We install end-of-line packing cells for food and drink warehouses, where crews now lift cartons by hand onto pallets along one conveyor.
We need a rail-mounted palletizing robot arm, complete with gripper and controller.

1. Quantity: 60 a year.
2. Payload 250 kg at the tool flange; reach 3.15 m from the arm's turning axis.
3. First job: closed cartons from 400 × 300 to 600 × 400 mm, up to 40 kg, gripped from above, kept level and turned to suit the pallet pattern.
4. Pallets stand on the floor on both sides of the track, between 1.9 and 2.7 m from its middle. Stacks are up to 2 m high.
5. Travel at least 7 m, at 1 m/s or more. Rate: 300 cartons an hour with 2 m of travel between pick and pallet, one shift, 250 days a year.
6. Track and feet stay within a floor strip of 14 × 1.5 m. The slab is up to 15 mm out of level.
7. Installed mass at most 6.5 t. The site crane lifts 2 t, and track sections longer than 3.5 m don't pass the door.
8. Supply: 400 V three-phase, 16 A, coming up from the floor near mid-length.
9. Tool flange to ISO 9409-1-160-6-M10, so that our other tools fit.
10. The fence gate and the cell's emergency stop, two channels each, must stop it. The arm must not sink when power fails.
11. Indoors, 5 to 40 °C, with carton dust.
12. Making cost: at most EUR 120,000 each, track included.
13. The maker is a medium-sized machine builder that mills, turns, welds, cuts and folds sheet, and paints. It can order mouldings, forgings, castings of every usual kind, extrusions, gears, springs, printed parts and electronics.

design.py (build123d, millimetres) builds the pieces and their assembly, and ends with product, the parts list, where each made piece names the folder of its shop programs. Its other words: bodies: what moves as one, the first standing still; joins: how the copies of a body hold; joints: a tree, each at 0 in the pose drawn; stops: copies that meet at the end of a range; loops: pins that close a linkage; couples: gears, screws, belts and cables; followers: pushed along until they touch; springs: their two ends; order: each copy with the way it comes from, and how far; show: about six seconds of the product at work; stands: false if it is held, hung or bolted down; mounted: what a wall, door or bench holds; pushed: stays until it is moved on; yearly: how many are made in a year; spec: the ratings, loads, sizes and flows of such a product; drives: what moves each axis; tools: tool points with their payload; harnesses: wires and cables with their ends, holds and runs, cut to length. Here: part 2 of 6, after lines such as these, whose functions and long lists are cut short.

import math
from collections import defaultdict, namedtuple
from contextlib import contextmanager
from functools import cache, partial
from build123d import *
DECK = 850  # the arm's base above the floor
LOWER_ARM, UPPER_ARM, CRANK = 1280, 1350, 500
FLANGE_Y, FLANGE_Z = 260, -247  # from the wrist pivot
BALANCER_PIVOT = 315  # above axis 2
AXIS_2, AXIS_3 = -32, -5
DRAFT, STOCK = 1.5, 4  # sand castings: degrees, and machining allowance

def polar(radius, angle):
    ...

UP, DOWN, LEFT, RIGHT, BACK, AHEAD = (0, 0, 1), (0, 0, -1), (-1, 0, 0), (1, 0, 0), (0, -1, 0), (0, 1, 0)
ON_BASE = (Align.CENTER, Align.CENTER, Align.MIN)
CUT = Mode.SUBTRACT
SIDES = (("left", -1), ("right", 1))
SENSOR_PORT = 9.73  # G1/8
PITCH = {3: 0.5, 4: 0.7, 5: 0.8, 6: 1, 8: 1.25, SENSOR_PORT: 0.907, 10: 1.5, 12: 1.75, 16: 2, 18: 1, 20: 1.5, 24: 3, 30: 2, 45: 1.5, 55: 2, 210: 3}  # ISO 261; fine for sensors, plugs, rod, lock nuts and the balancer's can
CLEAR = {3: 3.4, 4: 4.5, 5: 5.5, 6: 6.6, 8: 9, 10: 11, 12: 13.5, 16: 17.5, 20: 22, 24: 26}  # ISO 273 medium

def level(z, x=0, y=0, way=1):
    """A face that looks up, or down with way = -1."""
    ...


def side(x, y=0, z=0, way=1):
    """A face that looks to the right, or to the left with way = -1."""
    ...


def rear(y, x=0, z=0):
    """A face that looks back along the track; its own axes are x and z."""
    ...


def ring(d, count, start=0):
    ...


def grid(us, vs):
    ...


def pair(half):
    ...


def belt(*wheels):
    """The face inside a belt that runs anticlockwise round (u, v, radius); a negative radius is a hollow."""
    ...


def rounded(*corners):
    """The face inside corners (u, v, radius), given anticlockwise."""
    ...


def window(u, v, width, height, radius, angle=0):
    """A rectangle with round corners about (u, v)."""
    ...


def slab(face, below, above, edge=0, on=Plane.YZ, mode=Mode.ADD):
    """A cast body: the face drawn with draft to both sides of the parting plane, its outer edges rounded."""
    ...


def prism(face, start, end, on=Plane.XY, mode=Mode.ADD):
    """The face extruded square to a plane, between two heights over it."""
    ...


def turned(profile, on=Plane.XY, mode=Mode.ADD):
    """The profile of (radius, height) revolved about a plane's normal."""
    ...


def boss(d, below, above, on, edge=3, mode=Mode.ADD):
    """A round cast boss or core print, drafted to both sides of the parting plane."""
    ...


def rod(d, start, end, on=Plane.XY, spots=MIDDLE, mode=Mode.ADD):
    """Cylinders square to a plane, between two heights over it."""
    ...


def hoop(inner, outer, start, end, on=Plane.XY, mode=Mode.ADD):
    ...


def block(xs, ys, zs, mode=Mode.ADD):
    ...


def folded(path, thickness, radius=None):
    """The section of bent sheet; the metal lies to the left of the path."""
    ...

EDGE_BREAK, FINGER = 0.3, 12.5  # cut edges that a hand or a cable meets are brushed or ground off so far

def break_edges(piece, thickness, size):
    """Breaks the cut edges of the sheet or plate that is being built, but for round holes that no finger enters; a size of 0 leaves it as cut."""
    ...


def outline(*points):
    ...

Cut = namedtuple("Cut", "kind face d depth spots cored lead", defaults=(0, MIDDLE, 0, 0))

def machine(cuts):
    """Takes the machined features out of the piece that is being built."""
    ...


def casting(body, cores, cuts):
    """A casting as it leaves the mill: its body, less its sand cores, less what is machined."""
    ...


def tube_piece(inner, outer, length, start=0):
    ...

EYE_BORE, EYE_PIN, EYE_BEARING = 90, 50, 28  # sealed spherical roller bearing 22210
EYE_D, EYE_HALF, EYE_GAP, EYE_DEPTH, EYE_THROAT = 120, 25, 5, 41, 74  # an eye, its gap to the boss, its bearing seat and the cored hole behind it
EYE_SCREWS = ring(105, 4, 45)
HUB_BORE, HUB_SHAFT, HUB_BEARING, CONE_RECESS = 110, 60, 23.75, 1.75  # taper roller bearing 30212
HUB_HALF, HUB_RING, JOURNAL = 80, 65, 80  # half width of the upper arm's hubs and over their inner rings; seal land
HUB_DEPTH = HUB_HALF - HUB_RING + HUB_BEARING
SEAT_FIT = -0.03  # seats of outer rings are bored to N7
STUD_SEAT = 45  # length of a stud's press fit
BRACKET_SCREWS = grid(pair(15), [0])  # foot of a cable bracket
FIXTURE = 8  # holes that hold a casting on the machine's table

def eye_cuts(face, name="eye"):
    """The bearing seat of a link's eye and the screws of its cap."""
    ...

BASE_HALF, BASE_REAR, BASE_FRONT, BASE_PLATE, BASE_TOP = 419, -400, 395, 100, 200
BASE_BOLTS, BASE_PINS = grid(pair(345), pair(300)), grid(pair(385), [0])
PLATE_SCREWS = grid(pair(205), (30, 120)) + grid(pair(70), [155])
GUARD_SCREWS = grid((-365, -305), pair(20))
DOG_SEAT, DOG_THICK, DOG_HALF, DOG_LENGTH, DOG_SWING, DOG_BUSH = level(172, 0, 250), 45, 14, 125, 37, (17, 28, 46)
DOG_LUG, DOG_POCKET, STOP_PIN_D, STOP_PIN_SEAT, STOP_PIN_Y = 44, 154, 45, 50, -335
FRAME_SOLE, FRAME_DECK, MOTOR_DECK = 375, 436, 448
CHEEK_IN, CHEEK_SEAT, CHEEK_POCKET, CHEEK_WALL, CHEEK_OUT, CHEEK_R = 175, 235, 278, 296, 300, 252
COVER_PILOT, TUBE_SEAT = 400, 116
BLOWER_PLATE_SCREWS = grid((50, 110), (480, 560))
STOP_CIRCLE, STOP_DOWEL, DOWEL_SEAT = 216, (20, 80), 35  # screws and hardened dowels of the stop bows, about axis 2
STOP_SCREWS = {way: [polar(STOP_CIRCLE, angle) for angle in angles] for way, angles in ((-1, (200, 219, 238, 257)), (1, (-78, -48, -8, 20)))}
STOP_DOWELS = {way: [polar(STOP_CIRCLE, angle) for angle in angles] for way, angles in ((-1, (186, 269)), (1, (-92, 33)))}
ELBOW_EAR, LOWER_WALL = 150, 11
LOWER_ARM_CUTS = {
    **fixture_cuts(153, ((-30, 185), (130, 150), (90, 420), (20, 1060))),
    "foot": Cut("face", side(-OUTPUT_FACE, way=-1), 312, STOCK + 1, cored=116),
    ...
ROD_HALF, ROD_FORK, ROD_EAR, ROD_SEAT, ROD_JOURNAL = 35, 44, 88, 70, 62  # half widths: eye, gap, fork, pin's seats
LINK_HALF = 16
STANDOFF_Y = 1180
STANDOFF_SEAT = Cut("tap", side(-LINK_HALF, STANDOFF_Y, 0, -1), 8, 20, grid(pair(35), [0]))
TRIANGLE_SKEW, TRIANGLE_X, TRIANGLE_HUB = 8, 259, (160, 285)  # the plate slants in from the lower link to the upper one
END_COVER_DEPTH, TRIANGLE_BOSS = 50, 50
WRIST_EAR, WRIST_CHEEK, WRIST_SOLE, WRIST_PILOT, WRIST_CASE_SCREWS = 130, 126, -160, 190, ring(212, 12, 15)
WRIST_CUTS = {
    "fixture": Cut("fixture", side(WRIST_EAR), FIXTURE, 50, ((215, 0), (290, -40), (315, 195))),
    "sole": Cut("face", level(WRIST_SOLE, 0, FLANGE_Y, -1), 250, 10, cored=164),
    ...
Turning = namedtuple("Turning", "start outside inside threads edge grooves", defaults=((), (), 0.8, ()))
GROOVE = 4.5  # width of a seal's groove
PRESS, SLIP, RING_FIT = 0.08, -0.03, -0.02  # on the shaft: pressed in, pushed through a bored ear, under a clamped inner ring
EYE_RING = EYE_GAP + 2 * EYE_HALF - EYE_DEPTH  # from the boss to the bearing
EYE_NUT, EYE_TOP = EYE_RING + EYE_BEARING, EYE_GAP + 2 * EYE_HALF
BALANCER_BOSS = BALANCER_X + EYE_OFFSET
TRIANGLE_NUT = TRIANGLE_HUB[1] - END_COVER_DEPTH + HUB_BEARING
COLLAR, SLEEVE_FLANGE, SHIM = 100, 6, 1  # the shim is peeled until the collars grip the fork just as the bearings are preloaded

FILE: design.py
LINK_STUD = Turning(2 - STUD_SEAT, ((EYE_PIN + PRESS, 0), (62, EYE_RING), (EYE_PIN + RING_FIT, EYE_NUT - 1), (45, EYE_NUT + 12)),
                    threads=((45, EYE_NUT + 12, EYE_NUT - 1),))
# A screw from behind draws each stud's collar onto its boss
LINK_STUD_CUTS = {"screw": Cut("tap", level(LINK_STUD.start, way=-1), 12, 30)}
RETAINER_THICK, COUNTERSUNK = 8, 2.24  # ISO 10642: the head is so many diameters across
STUD_RETAINER = Turning(0, ((60, RETAINER_THICK),))
STUD_RETAINER_CUTS = {"screw": Cut("drill", level(RETAINER_THICK), CLEAR[12], RETAINER_THICK + 1, lead=(COUNTERSUNK * 12 - CLEAR[12]) / 2)}
CRANK_JOURNAL = Turning(-STUD_SEAT, ((EYE_PIN + PRESS, 0), (62, EYE_GAP + 4), (EYE_PIN + RING_FIT, EYE_GAP + 4 + EYE_BEARING)))
EYE_CAP_THICK = 6
EYE_CAP = Turning(-EYE_CAP_THICK - 2, ((38, -EYE_CAP_THICK), (118, 0), (EYE_BORE - 0.2, EYE_TOP - EYE_NUT)), ((0, -2), (80, EYE_TOP - EYE_NUT)))
EYE_CAP_CUTS = {"screws": Cut("drill", level(-EYE_CAP_THICK, way=-1), CLEAR[5], EYE_CAP_THICK + 1, EYE_SCREWS), "centre": Cut("drill", level(EYE_CAP.start, way=-1), 6, 2)}
ROD_PIN = Turning(-ROD_SEAT - 14, ((76, -ROD_SEAT), (ROD_JOURNAL + SLIP, -EYE_BEARING / 2), (EYE_PIN + RING_FIT, ROD_SEAT + 3), (45, ROD_EAR)),
                  threads=((45, ROD_EAR, ROD_SEAT + 3),))
ROD_SLEEVE = Turning(EYE_BEARING / 2, ((ROD_JOURNAL + SLIP, ROD_SEAT), (76, ROD_SEAT + SLEEVE_FLANGE)), ((EYE_PIN, ROD_SEAT + SLEEVE_FLANGE),))
THRUST_WASHER = Turning(0, ((98, EYE_GAP - 0.3),), ((62.4, EYE_GAP - 0.3),), edge=0.5)  # keeps a link from rolling on its spherical bearings
# Two caps hold each bearing of the parallel rod and steady the rod on its pin; the fork's cast faces stay 4 mm clear
ROD_CAP = Turning(EYE_BEARING / 2, ((EYE_BORE - 0.3, ROD_HALF), (122, ROD_HALF + 5)), ((79, 20), (ROD_JOURNAL + 0.3, ROD_HALF + 5)), edge=0.5)
ROD_CAP_CUTS = {"screws": Cut("drill", level(ROD_HALF + 5), CLEAR[5], 6, EYE_SCREWS, lead=(COUNTERSUNK * 5 - CLEAR[5]) / 2)}
ELBOW_SHAFT = Turning(BALANCER_BOSS - EYE_NUT - 12,
                      ((45, BALANCER_BOSS - EYE_NUT + 1), (EYE_PIN + RING_FIT, BALANCER_BOSS - EYE_RING), (64, -ELBOW_EAR - 10), (COLLAR, -ELBOW_EAR),
                       (JOURNAL + SLIP, -HUB_RING), (HUB_SHAFT + RING_FIT, TRIANGLE_NUT - 2.75), (55, TRIANGLE_NUT + 13.25)),
                      threads=((45, BALANCER_BOSS - EYE_NUT - 12, BALANCER_BOSS - EYE_NUT + 1), (55, TRIANGLE_NUT + 13.25, TRIANGLE_NUT - 2.75)))
ELBOW_SLEEVE_END = TRIANGLE_HUB[0] + HUB_HALF - HUB_RING
ELBOW_SLEEVE = Turning(HUB_RING, ((JOURNAL + SLIP, ELBOW_EAR + SHIM), (COLLAR, ELBOW_EAR + SLEEVE_FLANGE), (JOURNAL + SLIP, ELBOW_SLEEVE_END)), ((HUB_SHAFT, ELBOW_SLEEVE_END),))
# The nut clamps the whole stack through this spacer, which is ground to the length that preloads the triangle's bearings
SPACER_END = TRIANGLE_HUB[1] - END_COVER_DEPTH + CONE_RECESS
TRIANGLE_SPACER = Turning(TRIANGLE_HUB[0] + HUB_DEPTH - CONE_RECESS, ((74, SPACER_END),), ((HUB_SHAFT + 0.2, SPACER_END),))
WRIST_SHAFT = Turning(-WRIST_EAR - 10, ((COLLAR, -WRIST_EAR), (JOURNAL + SLIP, -HUB_RING), (HUB_SHAFT + RING_FIT, WRIST_EAR + 3), (55, WRIST_EAR + 20)),
                      threads=((55, WRIST_EAR + 20, WRIST_EAR + 3),))
WRIST_SLEEVE = Turning(HUB_RING, ((JOURNAL + SLIP, WRIST_EAR + SHIM), (COLLAR, WRIST_EAR + SLEEVE_FLANGE)), ((HUB_SHAFT, WRIST_EAR + SLEEVE_FLANGE),))


def contour(piece, inside=False):
    """The (radius, z) along the outside or the bore of a turned piece, with a lead-in on every edge that stands out."""
    steps, way = (piece.inside, -1) if inside else (piece.outside, 1)
    points, start = [], piece.start
    for k, (d, end) in enumerate(steps):
        first = d and (k == 0 or way * steps[k - 1][0] < way * d)
        last = d and (k == len(steps) - 1 or way * steps[k + 1][0] < way * d)
        points += [(d / 2 - way * piece.edge, start), (d / 2, start + piece.edge)] if first else [(d / 2, start)]
        points += [(d / 2, end - piece.edge), (d / 2 - way * piece.edge, end)] if last else [(d / 2, end)]
        start = end
    return points


def relief(thread):
    """The diameter and the two ends of a thread's relief groove."""
    d, tip, shoulder, *wide = thread
    return d - 1.5 * PITCH[d], *sorted((shoulder, shoulder + math.copysign(max([2 * PITCH[d], *wide]), tip - shoulder)))


def turning(piece, cuts=None):
    with BuildPart() as part:
        outside = contour(piece)
        turned(outside + (contour(piece, True) or [(0, piece.start), (0, outside[-1][1])])[::-1])
        for thread in piece.threads:
            d, low, high = relief(thread)
            hoop(d, thread[0], low, high, mode=CUT)
        for d, z, wide in piece.grooves:
            hoop(d, max(piece.outside)[0], z - wide / 2, z + wide / 2, mode=CUT)
        machine(cuts or {})
    return part.part


def make_link_stud():
    return turning(LINK_STUD, LINK_STUD_CUTS)


def make_stud_retainer():
    return turning(STUD_RETAINER, STUD_RETAINER_CUTS)


def make_crank_journal():
    return turning(CRANK_JOURNAL)


def make_eye_cap():
    return turning(EYE_CAP, EYE_CAP_CUTS)


def make_rod_pin():
    return turning(ROD_PIN)


def make_rod_sleeve():
    return turning(ROD_SLEEVE)


def make_thrust_washer():
    return turning(THRUST_WASHER)


def make_rod_cap():
    return turning(ROD_CAP, ROD_CAP_CUTS)


def make_triangle_spacer():
    return turning(TRIANGLE_SPACER)


def make_elbow_shaft():
    return turning(ELBOW_SHAFT)


def make_elbow_sleeve():
    return turning(ELBOW_SLEEVE)


def make_wrist_shaft():
    return turning(WRIST_SHAFT)


def make_wrist_sleeve():
    return turning(WRIST_SLEEVE)


# ---------------------------------------------------------------- end stops
# Dampers end axes 2 and 3 three degrees past their ranges. The loaded arm at full speed brings 1.8 kJ forward: the two tall ones on the frame's ledge, on a lever of 188,
# give 23 mm and press 140 kN into the casting. The other three sit on a bow inside each cheek, whose dowel and diamond pin take the shear. The parallel rod meets
# the lower arm's damper when the arms fold to 16 degrees
DAMPER, TALL_DAMPER = (66, 46, 30), (80, 46, 50)
BOW_THICK, BOW_DAMPER_X, BOW_SEAT, BOW_TIP = 60, 138, 38, 32
STOP_PIN = Turning(-252, ((STOP_PIN_D, -52), (STOP_PIN_SEAT + 0.05, 0), (58, 8)), edge=1.5)
# For each side, about axis 2: the dampers' seats (y, z, the way they look), and the corners of the outer and the inner edge between them
Bow = namedtuple("Bow", "seats outer inner")
BOWS = {-1: Bow([(-225.5, 84.5, 16.5)], [(-262, -55, 150), (-170, -215, 190), (25, -255, 26)], [(25, -188, 20), (-150, -172, 190)]),
        1: Bow([(-83, -219.5, 109), (161.5, 160, 167)], [(252, -212, 240), (252, 85, 160)], [(190, 60, 120), (190, -148, 186)])}


def bow_dampers(way):
    return [Plane((way * BOW_DAMPER_X, y, z), (0, *polar(1, look + 90)), (0, *polar(1, look))) for y, z, look in BOWS[way].seats]


def bow_cuts(way):
    return {"screws": Cut("drill", side(way * (CHEEK_IN - BOW_THICK), way=-way), CLEAR[16], BOW_THICK + 1, tuple((y, -way * z) for y, z in STOP_SCREWS[way])),
            "dowels": Cut("ream", side(way * CHEEK_IN, way=way), STOP_DOWEL[0], STOP_DOWEL[1] - DOWEL_SEAT + 1, tuple((y, way * z) for y, z in STOP_DOWELS[way]), lead=1),
            **{f"damper {k}": Cut("tap", seat, 10, 18) for k, seat in enumerate(bow_dampers(way), 1)}}


def stop_bow(way):
    tips = [(*tuple(seat.from_local_coords((end * u, 0, w)))[1:], r) for end, seat in zip((1, -1), bow_dampers(way))
            for u, w, r in ((-BOW_SEAT, 0, 0), (BOW_SEAT, 0, 3), (BOW_SEAT, -BOW_TIP, 26))[::end]]
    with BuildPart() as bow:
        prism(rounded(*tips[:3], *BOWS[way].outer, *tips[3:], *BOWS[way].inner), *sorted((way * CHEEK_IN, way * (CHEEK_IN - BOW_THICK))), Plane.YZ)
        machine(bow_cuts(way))
    return bow.part


def make_arm_stop():
    return stop_bow(-1)


def make_crank_stop():
    return stop_bow(1)


def make_stop_pin():
    return turning(STOP_PIN)


DOG_CUTS = {"pivot": Cut("drill", level(DOG_THICK), DOG_BUSH[1] + 0.25, DOG_THICK + 1)}


def make_stop_dog():
    with BuildPart() as dog:
        prism(rounded((-25, -25, 24), (25, -25, 24), (25, 14, 20), (DOG_HALF, 32, 12), (DOG_HALF, DOG_LENGTH, 12),
                      (-DOG_HALF, DOG_LENGTH, 12), (-DOG_HALF, 32, 12), (-25, 14, 20)), 0, DOG_THICK)
        machine(DOG_CUTS)
    return dog.part


# ---------------------------------------------------------------- balancer
# z runs from the eye at the elbow toward the eye on the frame; the rod's pieces are measured back from their own eye.
BALANCER_D, BALANCER_WALL, BALANCER_ENDS = 220, 6.5, (104, 770)
BALANCER_BORE = BALANCER_D - 2 * BALANCER_WALL
BALANCER_ROD, BUSH_D, BUSH_LENGTH = 60, 70, 40
LUG_FOOT, ROD_FOOT, PISTON_BACK, PISTON_THICK, SPRING_FLOOR = 80, 118, 842, 12, 742
PISTON_NUT, PISTON_NOSE = 8 - PISTON_BACK, 34 - PISTON_BACK  # the nut lies in a cup inside the inner spring
HEAD = Turning(LUG_FOOT, ((200, LUG_FOOT + 8), (216, BALANCER_ENDS[0]), (206, BALANCER_ENDS[0] + 4)), edge=1.5)
# A step centres each end of the inner spring. A tube guides it, and is held by its flange under the spring
SPRING_STEP, GUIDE_NOSE, GUIDE_FLANGE, GUIDE_TIP = (125, 12), 100, 3, SPRING_FLOOR - 224
# The can is welded and painted empty. The spring pack is closed in a press, and a split collar between the guide and the rod's eye keeps it short,
# so the guide is screwed in free of load: greased, to 600 N m. A set screw stands in the neck behind its thread and locks it
CAN_THREAD, CAN_THREAD_LENGTH, CAN_NECK, CAN_RIM, MOUTH_PLAY, MOUTH_EDGE = 210, 22, 12, 8, 0.5, 0.5
CAN_LOCK, CAN_LOCK_LENGTH, CAN_LOCK_AT = 5, 8, BALANCER_ENDS[1] - 8  # the set screw faces the lower arm
GUIDE_THREAD = (CAN_THREAD, SPRING_FLOOR, BALANCER_ENDS[1], CAN_NECK)
NECK_D, NECK_START, _ = relief(GUIDE_THREAD)
GLAND = Turning(SPRING_FLOOR - 82, ((GUIDE_NOSE + PRESS, SPRING_FLOOR), (CAN_THREAD, BALANCER_ENDS[1]), (BALANCER_D, BALANCER_ENDS[1] + CAN_RIM), (170, BALANCER_ENDS[1] + 12),
                                    (130, BALANCER_ENDS[1] + 16), (96, BALANCER_ENDS[1] + 20)), ((BUSH_D, BALANCER_ENDS[1] + 20),), threads=(GUIDE_THREAD,), edge=1.5)
GLAND_CUTS = {"pin spanner": Cut("drill", level(BALANCER_ENDS[1] + CAN_RIM), 10, 10, ring(190, 2))}
CAN_CUTS = {"mouth": Cut("bore", level(BALANCER_ENDS[1]), CAN_THREAD + MOUTH_PLAY, CAN_NECK, lead=MOUTH_EDGE),
            "thread": Cut("bore", level(NECK_START), CAN_THREAD, CAN_THREAD_LENGTH, lead=MOUTH_PLAY / 2),
            "lock": Cut("tap", side(-BALANCER_D / 2, 0, CAN_LOCK_AT, -1), CAN_LOCK, BALANCER_WALL + 2)}
SPRING_GUIDE = Turning(GUIDE_TIP, ((116, GUIDE_TIP + 6), (120, SPRING_FLOOR - SPRING_STEP[1]), (SPRING_STEP[0], SPRING_FLOOR - GUIDE_FLANGE), (156, SPRING_FLOOR)),
                       ((GUIDE_NOSE, SPRING_FLOOR),), edge=1)
PULL_ROD = Turning(PISTON_NUT - 13, ((45, PISTON_NUT + 3), (48 + SLIP, PISTON_NOSE), (BALANCER_ROD - 0.06, -ROD_FOOT), (30, 36 - ROD_FOOT)),
                   threads=((45, PISTON_NUT - 13, PISTON_NUT + 3), (30, 36 - ROD_FOOT, -ROD_FOOT)))
PISTON = Turning(-PISTON_BACK - PISTON_THICK, ((202, -PISTON_BACK), (SPRING_STEP[0], SPRING_STEP[1] - PISTON_BACK), (GUIDE_NOSE - 4, PISTON_NOSE)), ((84, PISTON_NUT), (48, PISTON_NOSE)))
Spring = namedtuple("Spring", "outer wire coils free hand grams shim")
# A spring works supplies them coiled hot, ground, shot-peened and preset, for which EN 13906-1 allows a range of about 430 MPa over two million full strokes.
# From upright to full reach the outer goes from 402 to 792 MPa and the inner from 399 to 795, curvature included; a usual pick takes half of that range.
# The outer can't buckle; the guide tube leaves at most 4.2 mean diameters of the inner's free length unguided, and keeps it clear of the outer.
OUTER_SPRING, INNER_SPRING = Spring(200, 17, 12, 955, "right", 13800, 0), Spring(154, 13.5, 16, 945, "left", 8700, GUIDE_FLANGE)  # 6.2 kN upright, 12.3 kN at full reach
# Two M16 x 130 screws in place of the plugs push the piston out and hold the springs while the balancer is fitted or taken off
HEAD_CUTS = {"jacks": Cut("tap", level(LUG_FOOT, way=-1), 16, 32, ring(156, 2, 45))}
BALANCER_SPAN = Vector(0, *polar(LOWER_ARM, 90 - AXIS_2)) - Vector(0, 0, BALANCER_PIVOT)  # from eye to eye
SPRING_FITTED = round(SPRING_FLOOR - BALANCER_SPAN.length + PISTON_BACK, 2)
BALANCER_EYE_CUTS = eye_cuts(side(EYE_HALF))
ROD_EYE_CUTS = BALANCER_EYE_CUTS | {"rod": Cut("tap", level(-ROD_FOOT, way=-1), 30, 40)}


def make_balancer_tube():
    with BuildPart() as tube:
        hoop(BALANCER_BORE, BALANCER_D, *BALANCER_ENDS)
        chamfer(tube.faces().sort_by(Axis.Z)[-1].outer_wire().edges(), MOUTH_EDGE)
        machine(CAN_CUTS)
    return tube.part


@cache
def eye_body(foot, half):
    """A cast eye whose shank ends at z = foot; beyond lies the print of the core that forms that face."""
    way = math.copysign(1, foot)
    with BuildPart() as body:
        slab(belt((0, 0, 58), (way * half, foot + way * 20, 10), (-way * half, foot + way * 20, 10)), EYE_HALF - 1, EYE_HALF - 1, 8)
        boss(EYE_D + 1, EYE_HALF, EYE_HALF + STOCK, Plane.YZ)
    return body.part

@cache
def eye_cores(foot, half):
    with BuildPart() as core:
        add(eye_body(foot, half))
        block((-40, 40), (-150, 150), (foot, 2 * foot), Mode.INTERSECT)
        boss(EYE_THROAT, 70, 70, Plane.YZ)
    return core.part


HEAD_EYE, ROD_EYE = (LUG_FOOT, 88), (-ROD_FOOT, 20)


def make_head_eye():
    return casting(eye_body(*HEAD_EYE), eye_cores(*HEAD_EYE), BALANCER_EYE_CUTS)


def make_rod_eye():
    return casting(eye_body(*ROD_EYE), eye_cores(*ROD_EYE), ROD_EYE_CUTS)


def make_balancer_head():
    return turning(HEAD, HEAD_CUTS)


def make_balancer_guide():
    return turning(GLAND, GLAND_CUTS)


def make_spring_guide():
    return turning(SPRING_GUIDE)


def make_pull_rod():
    return turning(PULL_ROD)


def make_spring_piston():
    return turning(PISTON)


def make_outer_spring():
    return tube_piece(OUTER_SPRING.outer - 2 * OUTER_SPRING.wire, OUTER_SPRING.outer, SPRING_FITTED)


def make_inner_spring():
    return tube_piece(INNER_SPRING.outer - 2 * INNER_SPRING.wire, INNER_SPRING.outer, SPRING_FITTED - INNER_SPRING.shim)


# ---------------------------------------------------------------- cable tube, base guard, connector plate and boards
CABLE_TUBE = Turning(BASE_TOP - 4, ((110, FRAME_DECK - 24), (TUBE_SEAT + PRESS, FRAME_DECK), (123, FRAME_DECK + 4)), ((102, FRAME_DECK + 4),), edge=1.2)
GUARD_SHEET, GUARD_TOP, GUARD_REAR = 6, 205, BASE_FRONT - 1136
GUARD_NOTCH = (520, 300)  # eye and hand reach the brake buttons and the plugs through it
TREAD, TREAD_SHEET = (780, 140), 2
TREAD_RIB = (800, 8, 40)  # length, thickness and height; without it the step sags 30 mm under 1.5 kN
GUARD_CUTS = {"tread": Cut("tap", level(GUARD_TOP, 0, -660), 6, GUARD_SHEET + 3, grid(pair(370), pair(50)))}
PLATE_SHEET = 3
BRACKET_SHEET, BRACKET_OFFSET, BRACKET_LEG, TONGUE, STRAP_DIP = 3, 36, 88, 34, 50
POWER_CUTOUT, POWER_SCREWS = (86, 36), grid(pair(51.5), pair(16))  # heavy-duty bulkhead housing, size 16B
ROUND_CUTOUT, ROUND_SCREWS = 24, ((-14, -14), (14, 14))  # M23 flange socket
BASE_POWER, BASE_SIGNAL, BASE_EARTH = (-120, 52), (-20, 52), (-15, 120)
Card = namedtuple("Card", "at size")
MEASURING_BOARD, BRAKE_BOARD = Card((105, 82), (130, 90)), Card((-105, 112), (140, 44))
BRAKE_BUTTONS = grid(range(-55, 56, 22), [8])  # one for each of the five axes, and one that is held with it
BUTTON_PINS, BUTTON_PIN_HOLE = grid([0], (-4.7, 0, 4.7)), 1.8
BATTERY_AT, BATTERY_RIVETS = (-24, -33), ((-23.24, 6), (23.24, -6))  # holder of an AA lithium cell
STANDOFF, BOARD = 12, 1.6


def card_holes(card):
    return grid(*(pair(size / 2 - 5) for size in card.size))


def shifted(spots, by):
    return tuple((u + by[0], v + by[1]) for u, v in spots)


def socket_cuts(face, thickness, power=(), rounds=()):
    """The nuts for flange sockets at spots on a panel."""
    spots = sum([shifted(POWER_SCREWS, at) for at in power] + [shifted(ROUND_SCREWS, at) for at in rounds], ())
    return {"socket screws": Cut("nut", face, 4, thickness, spots)}


def socket_openings(face, power=(), rounds=()):
    for at in power:
        prism(window(*at, *POWER_CUTOUT, 2), -4, 1, face, CUT)
    rod(ROUND_CUTOUT, -4, 1, face, rounds, CUT)


def make_cable_tube():
    return turning(CABLE_TUBE)


def make_step_guard(edge=EDGE_BREAK):
    half = BASE_HALF + GUARD_SHEET
    with BuildPart() as guard:
        prism(folded([(half, 4), (half, GUARD_TOP), (-half, GUARD_TOP), (-half, 4)], GUARD_SHEET, 10), -500, 0, rear(GUARD_REAR))
        prism(rounded((-660, 4, 0), (-275, 4, 0), (-275, 186, 34), (-335, 186, 20), (-350, 175, 0), (-430, 175, 0), (-430, 220, 0), (GUARD_REAR, 220, 0), (GUARD_REAR, 160, 0)),
              -half, half, Plane.YZ, Mode.INTERSECT)
        rod(CLEAR[10] + 1, -half, half, side(0, 0, 48), GUARD_SCREWS, CUT)
        rod(34, -half, half, side(0, -309, 152), mode=CUT)  # lifting eyes
        prism(window(0, -430, *GUARD_NOTCH, 40), GUARD_TOP - GUARD_SHEET, GUARD_TOP, mode=CUT)
        rod(CLEAR[8], -half, half, Plane.YZ, grid((-690, -480), [155]), CUT)
        machine(GUARD_CUTS)
        break_edges(guard, GUARD_SHEET, edge)
    return guard.part


def make_tread_rib(edge=EDGE_BREAK):
    long, thick, high = TREAD_RIB
    with BuildPart() as rib:
        block(pair(long / 2), pair(thick / 2), (-high, 0))
        break_edges(rib, thick, edge)
    return rib.part


def make_tread_plate(edge=EDGE_BREAK):
    with BuildPart() as plate:
        prism(window(0, 0, *TREAD, 8), 0, TREAD_SHEET)
        rod(CLEAR[6], 0, TREAD_SHEET, spots=GUARD_CUTS["tread"].spots, mode=CUT)
        break_edges(plate, TREAD_SHEET, edge)
    return plate.part


PLATE_FACE = rear(BASE_REAR - PLATE_SHEET)
CONNECTOR_PLATE_CUTS = socket_cuts(PLATE_FACE, PLATE_SHEET, [BASE_POWER], [BASE_SIGNAL])


def make_connector_plate(edge=EDGE_BREAK):
    with BuildPart() as plate:
        prism(window(0, 88, 440, 156, 8), -PLATE_SHEET, 0, PLATE_FACE)
        rod(CLEAR[6], -PLATE_SHEET, 0, PLATE_FACE, PLATE_SCREWS, CUT)
        socket_openings(PLATE_FACE, [BASE_POWER], [BASE_SIGNAL])
        for card in (MEASURING_BOARD, BRAKE_BOARD):
            rod(4.2, -PLATE_SHEET, 0, PLATE_FACE, shifted(card_holes(card), card.at), CUT)
        rod(10.5, -PLATE_SHEET, 0, PLATE_FACE, shifted(BRAKE_BUTTONS, BRAKE_BOARD.at), CUT)
        machine(CONNECTOR_PLATE_CUTS)
        break_edges(plate, PLATE_SHEET, edge)
    return plate.part


def bare_board(card):
    with BuildPart() as board:
        Box(*card.size, BOARD, align=ON_BASE)
        rod(3.2, 0, BOARD, spots=card_holes(card), mode=CUT)
    return board.part


def make_measuring_board():
    with BuildPart() as board:
        add(bare_board(MEASURING_BOARD))
        rod(2.64, 0, BOARD, spots=shifted(BATTERY_RIVETS, BATTERY_AT), mode=CUT)
    return board.part


def make_brake_board():
    with BuildPart() as board:
        add(bare_board(BRAKE_BOARD))
        rod(BUTTON_PIN_HOLE, 0, BOARD, spots=[pin for at in BRAKE_BUTTONS for pin in shifted(BUTTON_PINS, at)], mode=CUT)
    return board.part


def make_cable_bracket():
    """An angle whose leg ends in a bar for a cable tie."""
    reach = BRACKET_OFFSET + BRACKET_SHEET
    with BuildPart() as bracket:
        prism(folded([(-12, 0), (reach, 0), (reach, BRACKET_LEG)], BRACKET_SHEET), -25, 25, Plane.YZ)
        rod(CLEAR[6], 0, BRACKET_SHEET, spots=BRACKET_SCREWS, mode=CUT)
        prism(window(0, BRACKET_LEG - 12, 34, 8, 3), -BRACKET_SHEET, 0, rear(BRACKET_OFFSET), CUT)
    return bracket.part


def make_cable_tongue():
    """A Z bracket with a tongue along which a bundle is tied."""
    reach, top = BRACKET_OFFSET + BRACKET_SHEET, BRACKET_LEG - BRACKET_SHEET
    with BuildPart() as bracket:
        prism(folded([(-12, 0), (reach, 0), (reach, top), (reach + TONGUE, top)], BRACKET_SHEET), -25, 25, Plane.YZ)
        for way in (-1, 1):
            block((8 * way, 25 * way), (reach + 16, reach + TONGUE), (top, BRACKET_LEG), CUT)
        rod(CLEAR[6], 0, BRACKET_SHEET, spots=BRACKET_SCREWS, mode=CUT)
    return bracket.part


def make_cable_strap(edge=EDGE_BREAK):
    """A hat that dips into the lower arm's upper opening."""
    half = [(34, -STRAP_DIP), (34, 0), (76, 0)]
    with BuildPart() as strap:
        prism(folded([(-x, z) for x, z in half[::-1]] + half, BRACKET_SHEET), -13, 13, rear(0))
        for x in pair(8):
            prism(window(x, 0, 4, 9, 1.5), 0, BRACKET_SHEET, level(-STRAP_DIP), CUT)
        rod(CLEAR[8], 0, BRACKET_SHEET, spots=LOWER_ARM_CUTS["upper bracket"].spots, mode=CUT)
        break_edges(strap, BRACKET_SHEET, edge)
    return strap.part


# ---------------------------------------------------------------- tool flange, vacuum gripper and its hose
TOOL_SCREWS, TOOL_PILOT, TOOL_DOWEL = ring(160, 6, 30), 100, ((80, 0),)  # ISO 9409-1-160-6-M10
TOOL_PIN, TOOL_PIN_SEAT = (10, 24), 12  # the pilot centres the tool, so its dowel is a diamond pin
FLANGE_THICK, FLANGE_SCREWS, FLANGE_PILOT = 35, ring(124, 8, 22.5), 80
SPACER, HOOD_SHEET, HOOD_END = 56, 5, 12
GRIPPER, GRIPPER_BEVEL, SUCTION_SHEET, FOAM = (670, 340, 160), 42, 6, 20
TOOL_FLANGE = Turning(0, ((200, 27), (184, FLANGE_THICK)), ((TOOL_PILOT, 8), (60, FLANGE_THICK - 8), (FLANGE_PILOT, FLANGE_THICK)), grooves=((192, 22, GROOVE),))
TOOL_FLANGE_CUTS = {"screw heads": Cut("sink", level(0, way=-1), 18, 13, FLANGE_SCREWS),
                    "screws": Cut("drill", level(0, way=-1), CLEAR[10], FLANGE_THICK + 1, FLANGE_SCREWS),
                    "tool screws": Cut("tap", level(0, way=-1), 10, 19, TOOL_SCREWS),
                    "dowel": Cut("ream", level(0, way=-1), TOOL_PIN[0], TOOL_PIN_SEAT + 2, TOOL_DOWEL)}
TOOL_FLANGE_FIXTURE = {"fixture": Cut("fixture", level(0, way=-1), FIXTURE, FLANGE_THICK + 1, ring(160, 3, 60))}
# The hose's elbow sits in the grommet of a ring that runs on a crossed roller bearing, between two rotary seals; ports in the spacer lead the air on
SWIVEL_BORE, SWIVEL_GAP, SWIVEL_PORT, AIR_WAY, GROMMET = 218, 1, -6, 120, 44
SWIVEL_BEARING, SWIVEL_SOLE, SPIRAL_RING = (200, 226, 13), 5 - SPACER, (195, 207, 2)
SWIVEL_SEAT = SWIVEL_SOLE + SWIVEL_BEARING[2]
TOOL_SPACER = Turning(-SPACER, ((SWIVEL_BEARING[0], SWIVEL_SEAT), (208, SWIVEL_SEAT + 1), (SWIVEL_BORE - SWIVEL_GAP, -28), (184, 0), (TOOL_PILOT + SLIP, 6)),
                      ((AIR_WAY, -6), (0, 6)), edge=0.5, grooves=((209, -32.5, GROOVE), (SPIRAL_RING[0], SWIVEL_SOLE - SPIRAL_RING[2] / 2, SPIRAL_RING[2])))
TOOL_SPACER_CUTS = {"screws": Cut("drill", level(0), CLEAR[10], SPACER + 1, TOOL_SCREWS), "dowel": Cut("ream", level(0), TOOL_PIN[0], TOOL_PIN[1] - TOOL_PIN_SEAT + 2, TOOL_DOWEL),
                    **{f"{hand} ports": Cut("drill", side(way * 92, 0, -17, way), 20, 42, grid(pair(19), [0])) for hand, way in SIDES}}
SWIVEL_RING = Turning(SWIVEL_SOLE, ((238, 27),), ((SWIVEL_BEARING[1] + SEAT_FIT, SWIVEL_SEAT), (SWIVEL_BORE, 17), (200 + SWIVEL_GAP, 27)))
GRIPPER_SOLE = -SPACER - GRIPPER[2]
GASKET, SUCTION_TOP = 3, GRIPPER_SOLE - 2.4  # the gasket is squeezed 20%
SUCTION_SCREWS, HOOD_END_Y = (-300, -150, 0, 150, 300), GRIPPER[1] / 2 - HOOD_END / 2
SUCTION_HOLES = grid(range(-280, 281, 70), range(-105, 106, 70))
# Each cell of the foam sucks through a restrictor and holds 63 N. An open one leaks 4 m3/h, so the blower keeps 0.19 bar with 19 of them open;
# below that the vacuum switch forbids the lift. A carton of 400 x 300 covers 20 cells (1.26 kN), one of 600 x 400 at least 32 (2 kN)
CELL, RESTRICTOR = 58, 3.5
SUCTION_CUTS = {"restrictors": Cut("drill", level(SUCTION_TOP), RESTRICTOR, SUCTION_SHEET + 1, SUCTION_HOLES)}
HOOD_END_CUTS = {"screws": Cut("tap", level(GRIPPER_SOLE, way=-1), 6, 16, grid(SUCTION_SCREWS, [0]))}
HOSE, HOSE_BORE = 70, 60  # the spiral hose is the air line; its steel helix bears 0.8 bar of vacuum
PIPE, SPIGOT_WALL, CUFF = 38, 2, 45  # the swivel's elbow, and how far the reducing cuff stands over it
SPIGOT_START, SPIGOT_X, SPIGOT_BEND, SPIGOT_TOP = 111, 275, 100, 160  # the elbow from the ring up to the hose
SWIVEL_RING_CUTS = {"elbow": Cut("drill", side(119, 0, SWIVEL_PORT), GROMMET, 14), "switch": Cut("tap", side(-119, 0, SWIVEL_PORT, -1), SENSOR_PORT, 12)}
STAY_SHEET, STAY_Z = 5, FLANGE_Z + SWIVEL_PORT + SPIGOT_BEND + 1
CLAMP_THICK, CLAMP_HOSE, CLAMP_HALF, CLAMP_PLACES = 20, 72, 46, (200, 1050)
UPPER_CLAMP = 600  # along the upper link, where it passes clear of the triangle's hub
HOSE_CLAMP_CUTS = {"screws": Cut("drill", Plane((0, CLAMP_HALF, 0), RIGHT, AHEAD), CLEAR[8], CLAMP_HALF, grid((-32, CLAMP_HOSE + 50), [0]))}
STANDOFF_SHEET, STANDOFF_TOP, STANDOFF_X = 4, 90, 64
HOSE_STANDOFF_CUTS = {"holder": Cut("nut", level(STANDOFF_TOP, STANDOFF_X, STANDOFF_Y).rotated((0, 0, 35)), 6, STANDOFF_SHEET, grid(pair(52), [0]))}


def make_tool_flange():
    return turning(TOOL_FLANGE, TOOL_FLANGE_CUTS | TOOL_FLANGE_FIXTURE)


def make_tool_spacer():
    return turning(TOOL_SPACER, TOOL_SPACER_CUTS)


def make_swivel_ring():
    return turning(SWIVEL_RING, SWIVEL_RING_CUTS)


def make_swivel_stay(edge=EDGE_BREAK):
    x, reach = WRIST_CHEEK, SPIGOT_X + 38
    with BuildPart() as stay:
        prism(folded([(x, STAY_Z + 42), (x, STAY_Z), (reach, STAY_Z)], STAY_SHEET, 8), -45, 90, rear(FLANGE_Y))
        prism(rounded((x, -90, 0), (x + 40, -90, 0), (reach, -36, 30), (reach, 45, 30), (x, 45, 0)), STAY_Z, 0, level(0, 0, FLANGE_Y), Mode.INTERSECT)
        rod(PIPE + 0.4, 0, STAY_SHEET, level(STAY_Z, SPIGOT_X, FLANGE_Y), mode=CUT)
        rod(CLEAR[8], x, x + STAY_SHEET, Plane.YZ, WRIST_CUTS["stay"].spots, CUT)
        break_edges(stay, STAY_SHEET, edge)
    return stay.part


def hood_path(inset=0):
    x, top, bevel = GRIPPER[0] / 2 - inset, -SPACER - inset, GRIPPER_BEVEL - inset * (2 - math.sqrt(2))
    return [(x, GRIPPER_SOLE), (x, top - bevel), (x - bevel, top), (bevel - x, top), (-x, top - bevel), (-x, GRIPPER_SOLE)]


def make_gripper_hood(edge=EDGE_BREAK):
    with BuildPart() as hood:
        prism(folded(hood_path(), HOOD_SHEET, 8), *pair(GRIPPER[1] / 2), rear(0))
        rod(CLEAR[10], -HOOD_SHEET, 0, level(-SPACER), TOOL_SCREWS, CUT)
        rod(AIR_WAY, -HOOD_SHEET, 0, level(-SPACER), mode=CUT)
        break_edges(hood, HOOD_SHEET, edge)
    return hood.part


def make_gripper_end(edge=EDGE_BREAK):
    with BuildPart() as end:
        prism(rounded(*[(x, z, 8 * (z > GRIPPER_SOLE)) for x, z in hood_path(HOOD_SHEET)]), *pair(HOOD_END / 2), rear(0))
        machine(HOOD_END_CUTS)
        break_edges(end, HOOD_END, edge)
    return end.part


def suction_layer(top, thickness, screw_hole):
    prism(window(0, 0, GRIPPER[0], GRIPPER[1] + 12, 4), top - thickness, top)
    rod(screw_hole, top - thickness, top, spots=grid(SUCTION_SCREWS, pair(HOOD_END_Y)), mode=CUT)


def make_suction_plate(edge=EDGE_BREAK):
    with BuildPart() as plate:
        suction_layer(SUCTION_TOP, SUCTION_SHEET, CLEAR[6])
        machine(SUCTION_CUTS)
        break_edges(plate, SUCTION_SHEET, edge)
    return plate.part


def make_gripper_gasket():
    with BuildPart() as gasket:
        prism(window(0, 0, GRIPPER[0], GRIPPER[1] + 12, 4), SUCTION_TOP, SUCTION_TOP + GASKET)
        prism(window(0, 0, GRIPPER[0] - 30, GRIPPER[1] - 36, 8), SUCTION_TOP, SUCTION_TOP + GASKET, mode=CUT)
        rod(CLEAR[6], SUCTION_TOP, SUCTION_TOP + GASKET, spots=grid(SUCTION_SCREWS, pair(HOOD_END_Y)), mode=CUT)
    return gasket.part


def make_foam_pad():
    top = SUCTION_TOP - SUCTION_SHEET
    with BuildPart() as pad:
        suction_layer(top, FOAM, 15)
        for at in SUCTION_HOLES:
            prism(window(*at, CELL, CELL, 8), top - FOAM, top, mode=CUT)
    return pad.part


def make_hose_spigot():
    with BuildPart() as elbow:
        with BuildLine(Plane.XZ):
            FilletPolyline((SPIGOT_START, SWIVEL_PORT), (SPIGOT_X, SWIVEL_PORT), (SPIGOT_X, SPIGOT_TOP), radius=SPIGOT_BEND)
        with BuildSketch(side(SPIGOT_START, 0, SWIVEL_PORT)):
            Circle(PIPE / 2)
            Circle(PIPE / 2 - SPIGOT_WALL, mode=CUT)
        sweep()
    return elbow.part


def make_hose_clamp():
    """Half of the block that holds the hose beside a levelling link."""
    with BuildPart() as clamp:
        prism(window(CLAMP_HOSE / 2 + 9, CLAMP_HALF / 2 + 0.5, CLAMP_HOSE + 110, CLAMP_HALF - 1, 4), *pair(CLAMP_THICK / 2))
        prism(window(0, 0, 32, 57.96, 9), *pair(CLAMP_THICK / 2), mode=CUT)
        rod(HOSE, *pair(CLAMP_THICK / 2), level(0, CLAMP_HOSE), mode=CUT)
        machine(HOSE_CLAMP_CUTS)
    return clamp.part


def make_hose_standoff(edge=EDGE_BREAK):
    x, tip, foot, neck = -LINK_HALF - STANDOFF_SHEET, STANDOFF_X + 68, -18, STANDOFF_TOP - 25
    with BuildPart() as standoff:
        prism(folded([(tip, STANDOFF_TOP), (x, STANDOFF_TOP), (x, foot)], STANDOFF_SHEET, 5), *pair(70), rear(STANDOFF_Y))
        prism(rounded((-62, foot, 10), (62, foot, 10), (42, neck, 0), (42, STANDOFF_TOP, 0), (-42, STANDOFF_TOP, 0), (-42, neck, 0)), x, tip, side(0, STANDOFF_Y), Mode.INTERSECT)
        rod(CLEAR[8], 0, STANDOFF_SHEET, STANDOFF_SEAT.face, STANDOFF_SEAT.spots, CUT)
        machine(HOSE_STANDOFF_CUTS)
        break_edges(standoff, STANDOFF_SHEET, edge)
    return standoff.part


# The blower turns with the frame, so that the hose need not cross axis 1
BLOWER_SHEET, BLOWER_FEET, BLOWER_AXIS, BLOWER_TOP = 10, grid(pair(140), pair(40)), 144, 100
BLOWER_SEAT = side(CHEEK_WALL + BLOWER_SHEET, -190, 555)  # its motor passes 35 mm over the step guard
BLOWER_PLATE_CUTS = {"blower": Cut("tap", BLOWER_SEAT, 8, BLOWER_SHEET + 3, BLOWER_FEET)}


def make_blower_plate(edge=EDGE_BREAK):
    with BuildPart() as plate:
        prism(rounded((-350, 495, 14), (0, 460, 14), (130, 460, 14), (130, 580, 14), (-20, 615, 14), (-350, 615, 14)), CHEEK_WALL, CHEEK_WALL + BLOWER_SHEET, Plane.YZ)
        rod(CLEAR[10], CHEEK_WALL, CHEEK_WALL + BLOWER_SHEET, Plane.YZ, BLOWER_PLATE_SCREWS, CUT)
        machine(BLOWER_PLATE_CUTS)
        break_edges(plate, BLOWER_SHEET, edge)
    return plate.part


# ---------------------------------------------------------------- track
# Its pieces are drawn for the right side of a module whose middle is y = 0; the left side is the same, turned round.
MODULE, MODULES, TRACK_START = 3150, 4, -4320
Section = namedtuple("Section", "wide high wall")
BEAM, TIE, SHELF, SHELF_BAR = Section(150, 250, 8), Section(90, 90, 6), Section(50, 100, 4), Section(80, 100, 6)  # EN 10219 hollow sections
BEAM_X, BEAM_Z, TIE_Z, BEAM_CAP, SHELF_CAP = 475, 155, 90, 6, 3
BEAM_IN, BEAM_OUT, BEAM_TOP = BEAM_X - BEAM.wide / 2, BEAM_X + BEAM.wide / 2, BEAM_Z + BEAM.high / 2
STATIONS = (-1410, -500, 500, 1410)  # ties and feet
# The pads are milled after welding, and rail and rack lie against the shoulder that is left between them. The mill takes half a module's length
PAD_X, PAD, PAD_LENGTH, SHOULDER_HIGH = 455, (150, 20), MODULE / 2, 5
PAD_TOP, PAD_PLACES = BEAM_TOP + PAD[1], pair(PAD_LENGTH / 2)
RAIL, RAIL_X, RAIL_PITCH = (45, 38), 480, 105  # size 45 profile rail
RAIL_SCREWS, RAIL_LAP = range(-735, 736, RAIL_PITCH), 2 * RAIL_PITCH  # each rail reaches over the joint onto the module before
BLOCK = (120, 139, 9.5)  # width, length and clearance below
BLOCK_HEIGHT, BLOCK_SCREWS, BLOCK_PLACES = 60, grid(pair(50), pair(40)), (-440, 120, 680)
RACK_PITCH, RACK_LINE, RACK_BACK, RACK_FACE, TRACK_TEETH = 15, 380, 415, 40, 32
RACK_SCREWS = grid([402], range(-700, 701, 350))
COVER_SHEET, COVER_IN, COVER_Z = 2, 385, (150, 403)
TROUGH_SHEET, TROUGH_HALF, TROUGH_HIGH = 3, 102, 135
TIE_TOP = TIE_Z + TIE.high / 2
FOOT_X, FOOT_Z, FOOT_THICK = 612, 48, 26
SPLICE_BLOCK, SPLICE_Z, SPLICE_SHEET, SPLICE_SCREWS = (50, 100, 90), 150, 15, (-32, 0, 32)
SPLICE_X, SPLICE_Y = BEAM_IN - SPLICE_BLOCK[0] / 2, SPLICE_BLOCK[1] / 2 + 2
BUFFER_AT, BUFFER_REACH, BUFFER_BODY, BUFFER_POST = (516, 367), 153, (-93, 52), 40  # two take 4.1 kJ; a runaway brings 2.1, and its motor adds 1.05 over the stroke
BEAM_CUTS = {"cover screws": Cut("tap", side(BEAM_OUT, 0, 220), 6, 11, grid((-1200, -400, 400, 1200), [0]))}
# In line with each tie a tube is welded into both walls of the beam, so that the foot's moment doesn't bend them
BEAM_SLEEVE = (76.1, 10)
SLEEVE_CUTS = {f"{hand} sleeves": Cut("drill", side(BEAM_X + way * BEAM.wide / 2, 0, TIE_Z, way), 76.2, 2 * BEAM.wall, grid(STATIONS, [0])) for hand, way in SIDES}
FLAG, SENSOR_X, SENSORS = (50, 200, 10), 355, {"home": 600, "limit": 660}  # the home sensor meets the near flag first
GLIDE, GLIDE_PLACES, GLIDE_SCREWS, GLIDE_Z = (30, 1048, 20), (-1050, 0, 1050), (-450, 0, 450), 57  # beyond its fixed end the chain glides on bars
FEED_WINDOW = (0, 900, 110, 300, 30)  # the hall's cables come up through the trough
RAIL_PAD_CUTS = {"fixture": Cut("fixture", level(PAD_TOP + SHOULDER_HIGH), FIXTURE, PAD[1] + SHOULDER_HIGH + 1, grid([436], (-690, -230, 230, 690))),
                 "rail seat": Cut("rebate", level(PAD_TOP, RAIL_X - RAIL[0] / 2 + 39), (78, PAD_LENGTH + 40), SHOULDER_HIGH),
                 "rail": Cut("tap", level(PAD_TOP), 12, PAD[1] + 4, grid([RAIL_X], RAIL_SCREWS))}
RACK_PAD_CUTS = RAIL_PAD_CUTS | {"rack seat": Cut("rebate", level(PAD_TOP, RACK_BACK - 20), (40, PAD_LENGTH + 40), SHOULDER_HIGH),
                                 "rack": Cut("tap", level(PAD_TOP), 10, PAD[1] + 4, RACK_SCREWS)}
TIE_CUTS = {"trough": Cut("tap", level(TIE_TOP), 6, 9, grid(pair(55), [0]))}
FOOT_CUTS = {"levelling screw": Cut("tap", level(FOOT_Z + FOOT_THICK, FOOT_X), 24, FOOT_THICK + 6)}
BUFFER_POST_CUTS = {"buffer": Cut("drill", rear(-BUFFER_POST / 2, *BUFFER_AT), 46, BUFFER_POST + 1)}
SPLICE_CUTS = {"screws": Cut("tap", level(0), 12, 24, grid([0], SPLICE_SCREWS))}


def hollow_bar(section, length, on, cuts=None):
    """A sawn hollow section, its middle on a plane's origin."""
    with BuildPart() as bar:
        prism(window(0, 0, section.wide, section.high, 2 * section.wall), *pair(length / 2), on)
        prism(window(0, 0, section.wide - 2 * section.wall, section.high - 2 * section.wall, section.wall), *pair(length / 2), on, CUT)
        machine(cuts or {})
    return bar.part


def flat_bar(xs, ys, zs, cuts):
    with BuildPart() as bar:
        block(xs, ys, zs)
        machine(cuts)
    return bar.part


def make_beam():
    return hollow_bar(BEAM, MODULE, rear(0, BEAM_X, BEAM_Z), SLEEVE_CUTS | BEAM_CUTS)


def make_beam_sleeve():
    return tube_piece(BEAM_SLEEVE[0] - 2 * BEAM_SLEEVE[1], BEAM_SLEEVE[0], BEAM.wide)


def make_cross_tie():
    return hollow_bar(TIE, 2 * BEAM_IN, side(0, 0, TIE_Z), TIE_CUTS)


def make_rail_pad():
    return flat_bar([PAD_X + x for x in pair(PAD[0] / 2)], pair(PAD_LENGTH / 2), (BEAM_TOP, PAD_TOP + SHOULDER_HIGH), RAIL_PAD_CUTS)


def make_rack_pad():
    return flat_bar([PAD_X + x for x in pair(PAD[0] / 2)], pair(PAD_LENGTH / 2), (BEAM_TOP, PAD_TOP + SHOULDER_HIGH), RACK_PAD_CUTS)


def make_limit_flag():
    return flat_bar(pair(FLAG[0] / 2), pair(FLAG[1] / 2), (-FLAG[2], 0), {})


def make_splice_block():
    return flat_bar(pair(SPLICE_BLOCK[0] / 2), pair(SPLICE_BLOCK[1] / 2), (-SPLICE_BLOCK[2], 0), SPLICE_CUTS)


def make_buffer_post():
    """A bridge over the rail, under the cover."""
    with BuildPart() as post:
        prism(rounded((419, PAD_TOP + SHOULDER_HIGH, 0), (452, PAD_TOP + SHOULDER_HIGH, 0), (452, 340, 4), (505, 340, 4), (505, PAD_TOP, 0), (530, PAD_TOP, 0), (548, 335, 0), (548, 399, 6), (470, 399, 0), (419, 350, 0)),
              *pair(BUFFER_POST / 2), rear(0))
        machine(BUFFER_POST_CUTS)
    return post.part


def make_splice_plate(edge=EDGE_BREAK):
    with BuildPart() as plate:
        prism(window(0, 0, SPLICE_BLOCK[0] - 4, 4 * SPLICE_Y + 8, 4), 0, SPLICE_SHEET)
        rod(CLEAR[12], 0, SPLICE_SHEET, spots=[(0, y + v) for y in pair(SPLICE_Y) for v in SPLICE_SCREWS], mode=CUT)
        break_edges(plate, SPLICE_SHEET, edge)
    return plate.part


def make_beam_cap(edge=EDGE_BREAK):
    with BuildPart() as cap:
        prism(window(0, 0, BEAM.wide - 6, BEAM.high - 6, 13), 0, BEAM_CAP)
        break_edges(cap, BEAM_CAP, edge)
    return cap.part


@cache
def foot_body():
    sole = level(FOOT_Z)
    with BuildPart() as body:
        for y in pair(62):
            slab(window(BEAM_OUT + 35, y, 134, 19, 4), 0, 98, on=sole)
        prism(outline((BEAM_OUT + 15, FOOT_Z + 99), (BEAM_OUT + 104, FOOT_Z + FOOT_THICK + 2), (BEAM_OUT + 104, FOOT_Z + 99)), -90, 90, rear(0), CUT)
        slab(window(BEAM_OUT + 35, 0, 140, 150, 8), 0, FOOT_THICK, on=sole)
        slab(window(BEAM_OUT - 11, 0, 54, 146, 5), 0, 97, on=sole)  # the back, with the print of the core that forms it
    return body.part


@cache
def foot_cores():
    with BuildPart() as core:
        add(foot_body())
        block((BEAM_OUT - 50, BEAM_OUT), pair(90), (0, 200), Mode.INTERSECT)
    return core.part


def make_foot_bracket():
    return casting(foot_body(), foot_cores(), FOOT_CUTS)


def make_track_cover(edge=EDGE_BREAK):
    x = BEAM_OUT + COVER_SHEET
    with BuildPart() as cover:
        prism(folded([(x, COVER_Z[0]), (x, COVER_Z[1]), (COVER_IN, COVER_Z[1])], COVER_SHEET, 3), *pair(MODULE / 2 - 1), rear(0))
        rod(CLEAR[6] + 0.4, 0, COVER_SHEET, BEAM_CUTS["cover screws"].face, BEAM_CUTS["cover screws"].spots, CUT)
        break_edges(cover, COVER_SHEET, edge)
    return cover.part


def make_trough(edge=EDGE_BREAK):
    holes = [(x, y) for x, _ in TIE_CUTS["trough"].spots for y in STATIONS]
    with BuildPart() as trough:
        prism(folded([(-TROUGH_HALF, TROUGH_HIGH), (-TROUGH_HALF, 0), (TROUGH_HALF, 0), (TROUGH_HALF, TROUGH_HIGH)], TROUGH_SHEET), *pair(MODULE / 2 - 1), rear(0))
        rod(CLEAR[6] + 0.4, 0, TROUGH_SHEET, spots=holes, mode=CUT)
        break_edges(trough, TROUGH_SHEET, edge)
    return trough.part


def make_glide_trough(edge=EDGE_BREAK):
    with BuildPart() as trough:
        add(make_trough(edge=0))
        rod(CLEAR[6] + 0.4, *pair(TROUGH_HALF), Plane.YZ, [(y + v, GLIDE_Z) for y in GLIDE_PLACES for v in GLIDE_SCREWS], CUT)
        prism(window(*FEED_WINDOW), 0, TROUGH_SHEET, mode=CUT)
        break_edges(trough, TROUGH_SHEET, edge)
    return trough.part


# ---------------------------------------------------------------- carriage
SLED_Z, SLED_THICK, SLED_HALF, SLED_ENDS = PAD_TOP + BLOCK_HEIGHT, 25, 546, (-560, 800)
SLED_TOP, SLED_SOLE = SLED_Z + SLED_THICK, SLED_Z - SHOULDER_HIGH  # the blocks' seats are milled into the plate after welding
DECK_THICK, DECK_HALF, DECK_ENDS, DECK_SEAT = 40, 428, (-590, 455), 2  # so are the seats of the arm's feet
PEDESTAL_HALF, PEDESTAL_END, PEDESTAL_WALL, PEDESTAL_FOOT = 310, 400, 20, 378
PEDESTAL_TOP = DECK + DECK_SEAT - DECK_THICK
PINION_R = RACK_PITCH * TRACK_TEETH / 2 / math.pi
DRIVE_AT, GEARBOX_PILOT, GEARBOX_SCREWS, GEARBOX_HIGH = (PINION_R - RACK_LINE, 675), 120, grid(pair(55), pair(102)), 220
# The gearbox's flange slides toward the rack in a milled channel. Its four screws grip with 8 kN each, of which the drive's 14 kN and its torque ask 5.8 at most.
# Two locked jack screws set the mesh and take the 5.1 kN that push the teeth apart
GEARBOX_FLANGE, GEARBOX_SEAT, CHANNEL_PLAY = (150, 230, 27), SLED_TOP - SHOULDER_HIGH, 0.4

JACK_BLOCK, JACK_GAP, JACK_SCREW = (30, 130, 30), 15, 60
JACK_CUTS = {"screws": Cut("tap", side(JACK_BLOCK[0], 0, 13), 12, JACK_BLOCK[0] + 4, grid(pair(42), [0]))}
SHELF_TOP, SHELF_END, SHELF_X, SHELF_CROSS = 795, -1400, 337, -800
SHELF_Z, SHELF_ARM = SHELF_TOP - SHELF.high / 2, -PEDESTAL_END - SHELF_END - SHELF.wide
SHELF_Y = -PEDESTAL_END - SHELF_ARM / 2
CABINET_BOLTS = (-1290, -860)
TOW_SHEET, TOW_TOP, TOW_SCREWS = 6, 455, grid(pair(60), [-520])
SLED_CUTS = {
    **{f"{hand} block seat": Cut("face", level(SLED_Z, way * (RAIL_X + 6), BLOCK_PLACES[1], -1), (BLOCK[0] + 13 + way, 1400), SHOULDER_HIGH)
       for hand, way in SIDES},  # only the blocks on the rack's side touch their shoulder
    "gearbox": Cut("bore", level(SLED_SOLE, *DRIVE_AT, -1), GEARBOX_PILOT + 2, SLED_TOP - SLED_SOLE + 0.5),
    "gearbox channel": Cut("face", level(GEARBOX_SEAT, *DRIVE_AT), (GEARBOX_FLANGE[0] + 14, GEARBOX_FLANGE[1] + CHANNEL_PLAY), SHOULDER_HIGH),
    "fixture": Cut("fixture", level(SLED_TOP), FIXTURE, SLED_TOP - SLED_SOLE + 1, grid(pair(250), (-480, 0, 520))),
    "sensors": Cut("tap", level(SLED_TOP), 18, SLED_TOP - SLED_SOLE + 2, grid([SENSOR_X], SENSORS.values())),
    "blocks": Cut("drill", level(SLED_TOP), CLEAR[12], SLED_THICK + 1, sum((shifted(BLOCK_SCREWS, at) for at in grid(pair(RAIL_X), BLOCK_PLACES)), ())),
    "gearbox screws": Cut("tap", level(GEARBOX_SEAT, *DRIVE_AT), 12, GEARBOX_SEAT - SLED_SOLE + 4, GEARBOX_SCREWS),
    "tow arm": Cut("tap", level(SLED_TOP), 8, 16, TOW_SCREWS),
    "bracket": Cut("tap", Plane((-120, 470, SLED_TOP), BACK, UP), 6, 14, BRACKET_SCREWS)}
DECK_CUTS = {"fixture": Cut("fixture", level(DECK + DECK_SEAT), FIXTURE, DECK_THICK + 1, grid(pair(240), pair(330))),
             "foot seats": Cut("face", level(DECK), 96, DECK_SEAT, BASE_BOLTS), "pin seats": Cut("face", level(DECK), 64, DECK_SEAT, BASE_PINS),
             "bolts": Cut("tap", level(DECK), 24, DECK_THICK + 6, BASE_BOLTS), "guide pins": Cut("ream", level(DECK), 20, 26, BASE_PINS)}
SHELF_ARM_CUTS = {"cabinet": Cut("drill", level(SHELF.high / 2), CLEAR[10], 2 * SHELF.wall, grid([0], [y - SHELF_Y for y in CABINET_BOLTS])),
                  "access": Cut("drill", level(-SHELF.high / 2, way=-1), 22, 2 * SHELF.wall, grid([0], [SHELF_Y - y for y in CABINET_BOLTS]))}
SHELF_TIES = (-230, -110, 90, 240, 30, 165)  # cable brackets under the cabinet
SHELF_BAR_CUTS = {f"bracket {k + 1}": Cut("tap", Plane((x, 0, SHELF.high / 2), BACK, UP), 6, 9, BRACKET_SCREWS) for k, x in enumerate(SHELF_TIES)}


def carriage_blank():
    with BuildPart() as plate:
        prism(window(0, sum(SLED_ENDS) / 2, 2 * SLED_HALF, SLED_ENDS[1] - SLED_ENDS[0], 6), SLED_SOLE, SLED_TOP)
        prism(window(0, 0, 400, 560, 80), SLED_SOLE, SLED_TOP, mode=CUT)
    return plate.part


def make_carriage_plate():
    with BuildPart() as plate:
        add(carriage_blank())
        break_edges(plate, SLED_TOP - SLED_SOLE, EDGE_BREAK)
        machine(SLED_CUTS)
    return plate.part


def make_jack_block():
    return flat_bar((0, JACK_BLOCK[0]), pair(JACK_BLOCK[1] / 2), (0, JACK_BLOCK[2]), JACK_CUTS)


def make_pedestal_side(edge=EDGE_BREAK):
    half = PEDESTAL_END - PEDESTAL_WALL
    with BuildPart() as wall:
        block((PEDESTAL_HALF - PEDESTAL_WALL, PEDESTAL_HALF), pair(half), (SLED_TOP, PEDESTAL_TOP))
        prism(window(0, 630, 340, 220, 105), 0, PEDESTAL_HALF, Plane.YZ, CUT)
        break_edges(wall, PEDESTAL_WALL, edge)
    return wall.part


def make_pedestal_end(edge=EDGE_BREAK):
    with BuildPart() as wall:
        prism(outline((-PEDESTAL_FOOT, SLED_TOP), (PEDESTAL_FOOT, SLED_TOP), (370, PEDESTAL_TOP), (-370, PEDESTAL_TOP)), -PEDESTAL_WALL, 0, rear(-PEDESTAL_END))
        prism(window(0, 590, 440, 290, 70), -PEDESTAL_WALL, 0, rear(-PEDESTAL_END), CUT)
        break_edges(wall, PEDESTAL_WALL, edge)
    return wall.part


def make_pedestal_gusset(edge=EDGE_BREAK):
    with BuildPart() as gusset:
        prism(outline((0, 0), (0, 310), (-20, 310), (-140, 20), (-140, 0)), *pair(PEDESTAL_WALL / 2), Plane.YZ)
        break_edges(gusset, PEDESTAL_WALL, edge)
    return gusset.part


def make_deck(edge=EDGE_BREAK):
    with BuildPart() as deck:
        prism(window(0, sum(DECK_ENDS) / 2, 2 * DECK_HALF, DECK_ENDS[1] - DECK_ENDS[0], 10), PEDESTAL_TOP, DECK + DECK_SEAT)
        break_edges(deck, DECK_THICK, edge)
        machine(DECK_CUTS)
    return deck.part


def make_shelf_arm():
    return hollow_bar(SHELF, SHELF_ARM, rear(0), SHELF_ARM_CUTS)


def make_shelf_front():
    return hollow_bar(SHELF, 2 * (SHELF_X - SHELF_CAP) + SHELF.wide, Plane.YZ)


def make_shelf_cap():
    with BuildPart() as cap:
        prism(window(0, 0, SHELF.wide, SHELF.high, 2 * SHELF.wall), 0, SHELF_CAP)
    return cap.part


def make_shelf_bar():
    return hollow_bar(SHELF_BAR, 2 * SHELF_X - SHELF.wide, Plane.YZ, SHELF_BAR_CUTS)


CHAIN_WIDE, CHAIN_HIGH, CHAIN_LINK, CHAIN_R = 184, 64, 91, 150
CHAIN_TOWED, CHAIN_BEND = -600, -3700  # y of its moving end and of its bend
CHAIN_EYE = 23  # from an end of the chain to its screws
CHAIN_FIXED = TRACK_START + 1.5 * MODULE + STATIONS[2] + CHAIN_EYE  # on a tie beyond the bend's farthest place
CHAIN_LEADS = {"earth": (-36, 7), "network": (-12, 7), "cell": (12, 10), "mains": (36, 10)}  # x and diameter
CHAIN_Z = TIE_TOP + TROUGH_SHEET + CHAIN_HIGH / 2
TOW_ARM_CUTS = {"chain": Cut("tap", level(TOW_TOP), 6, TOW_SHEET + 3, grid(pair(55), [CHAIN_TOWED - CHAIN_EYE]))}
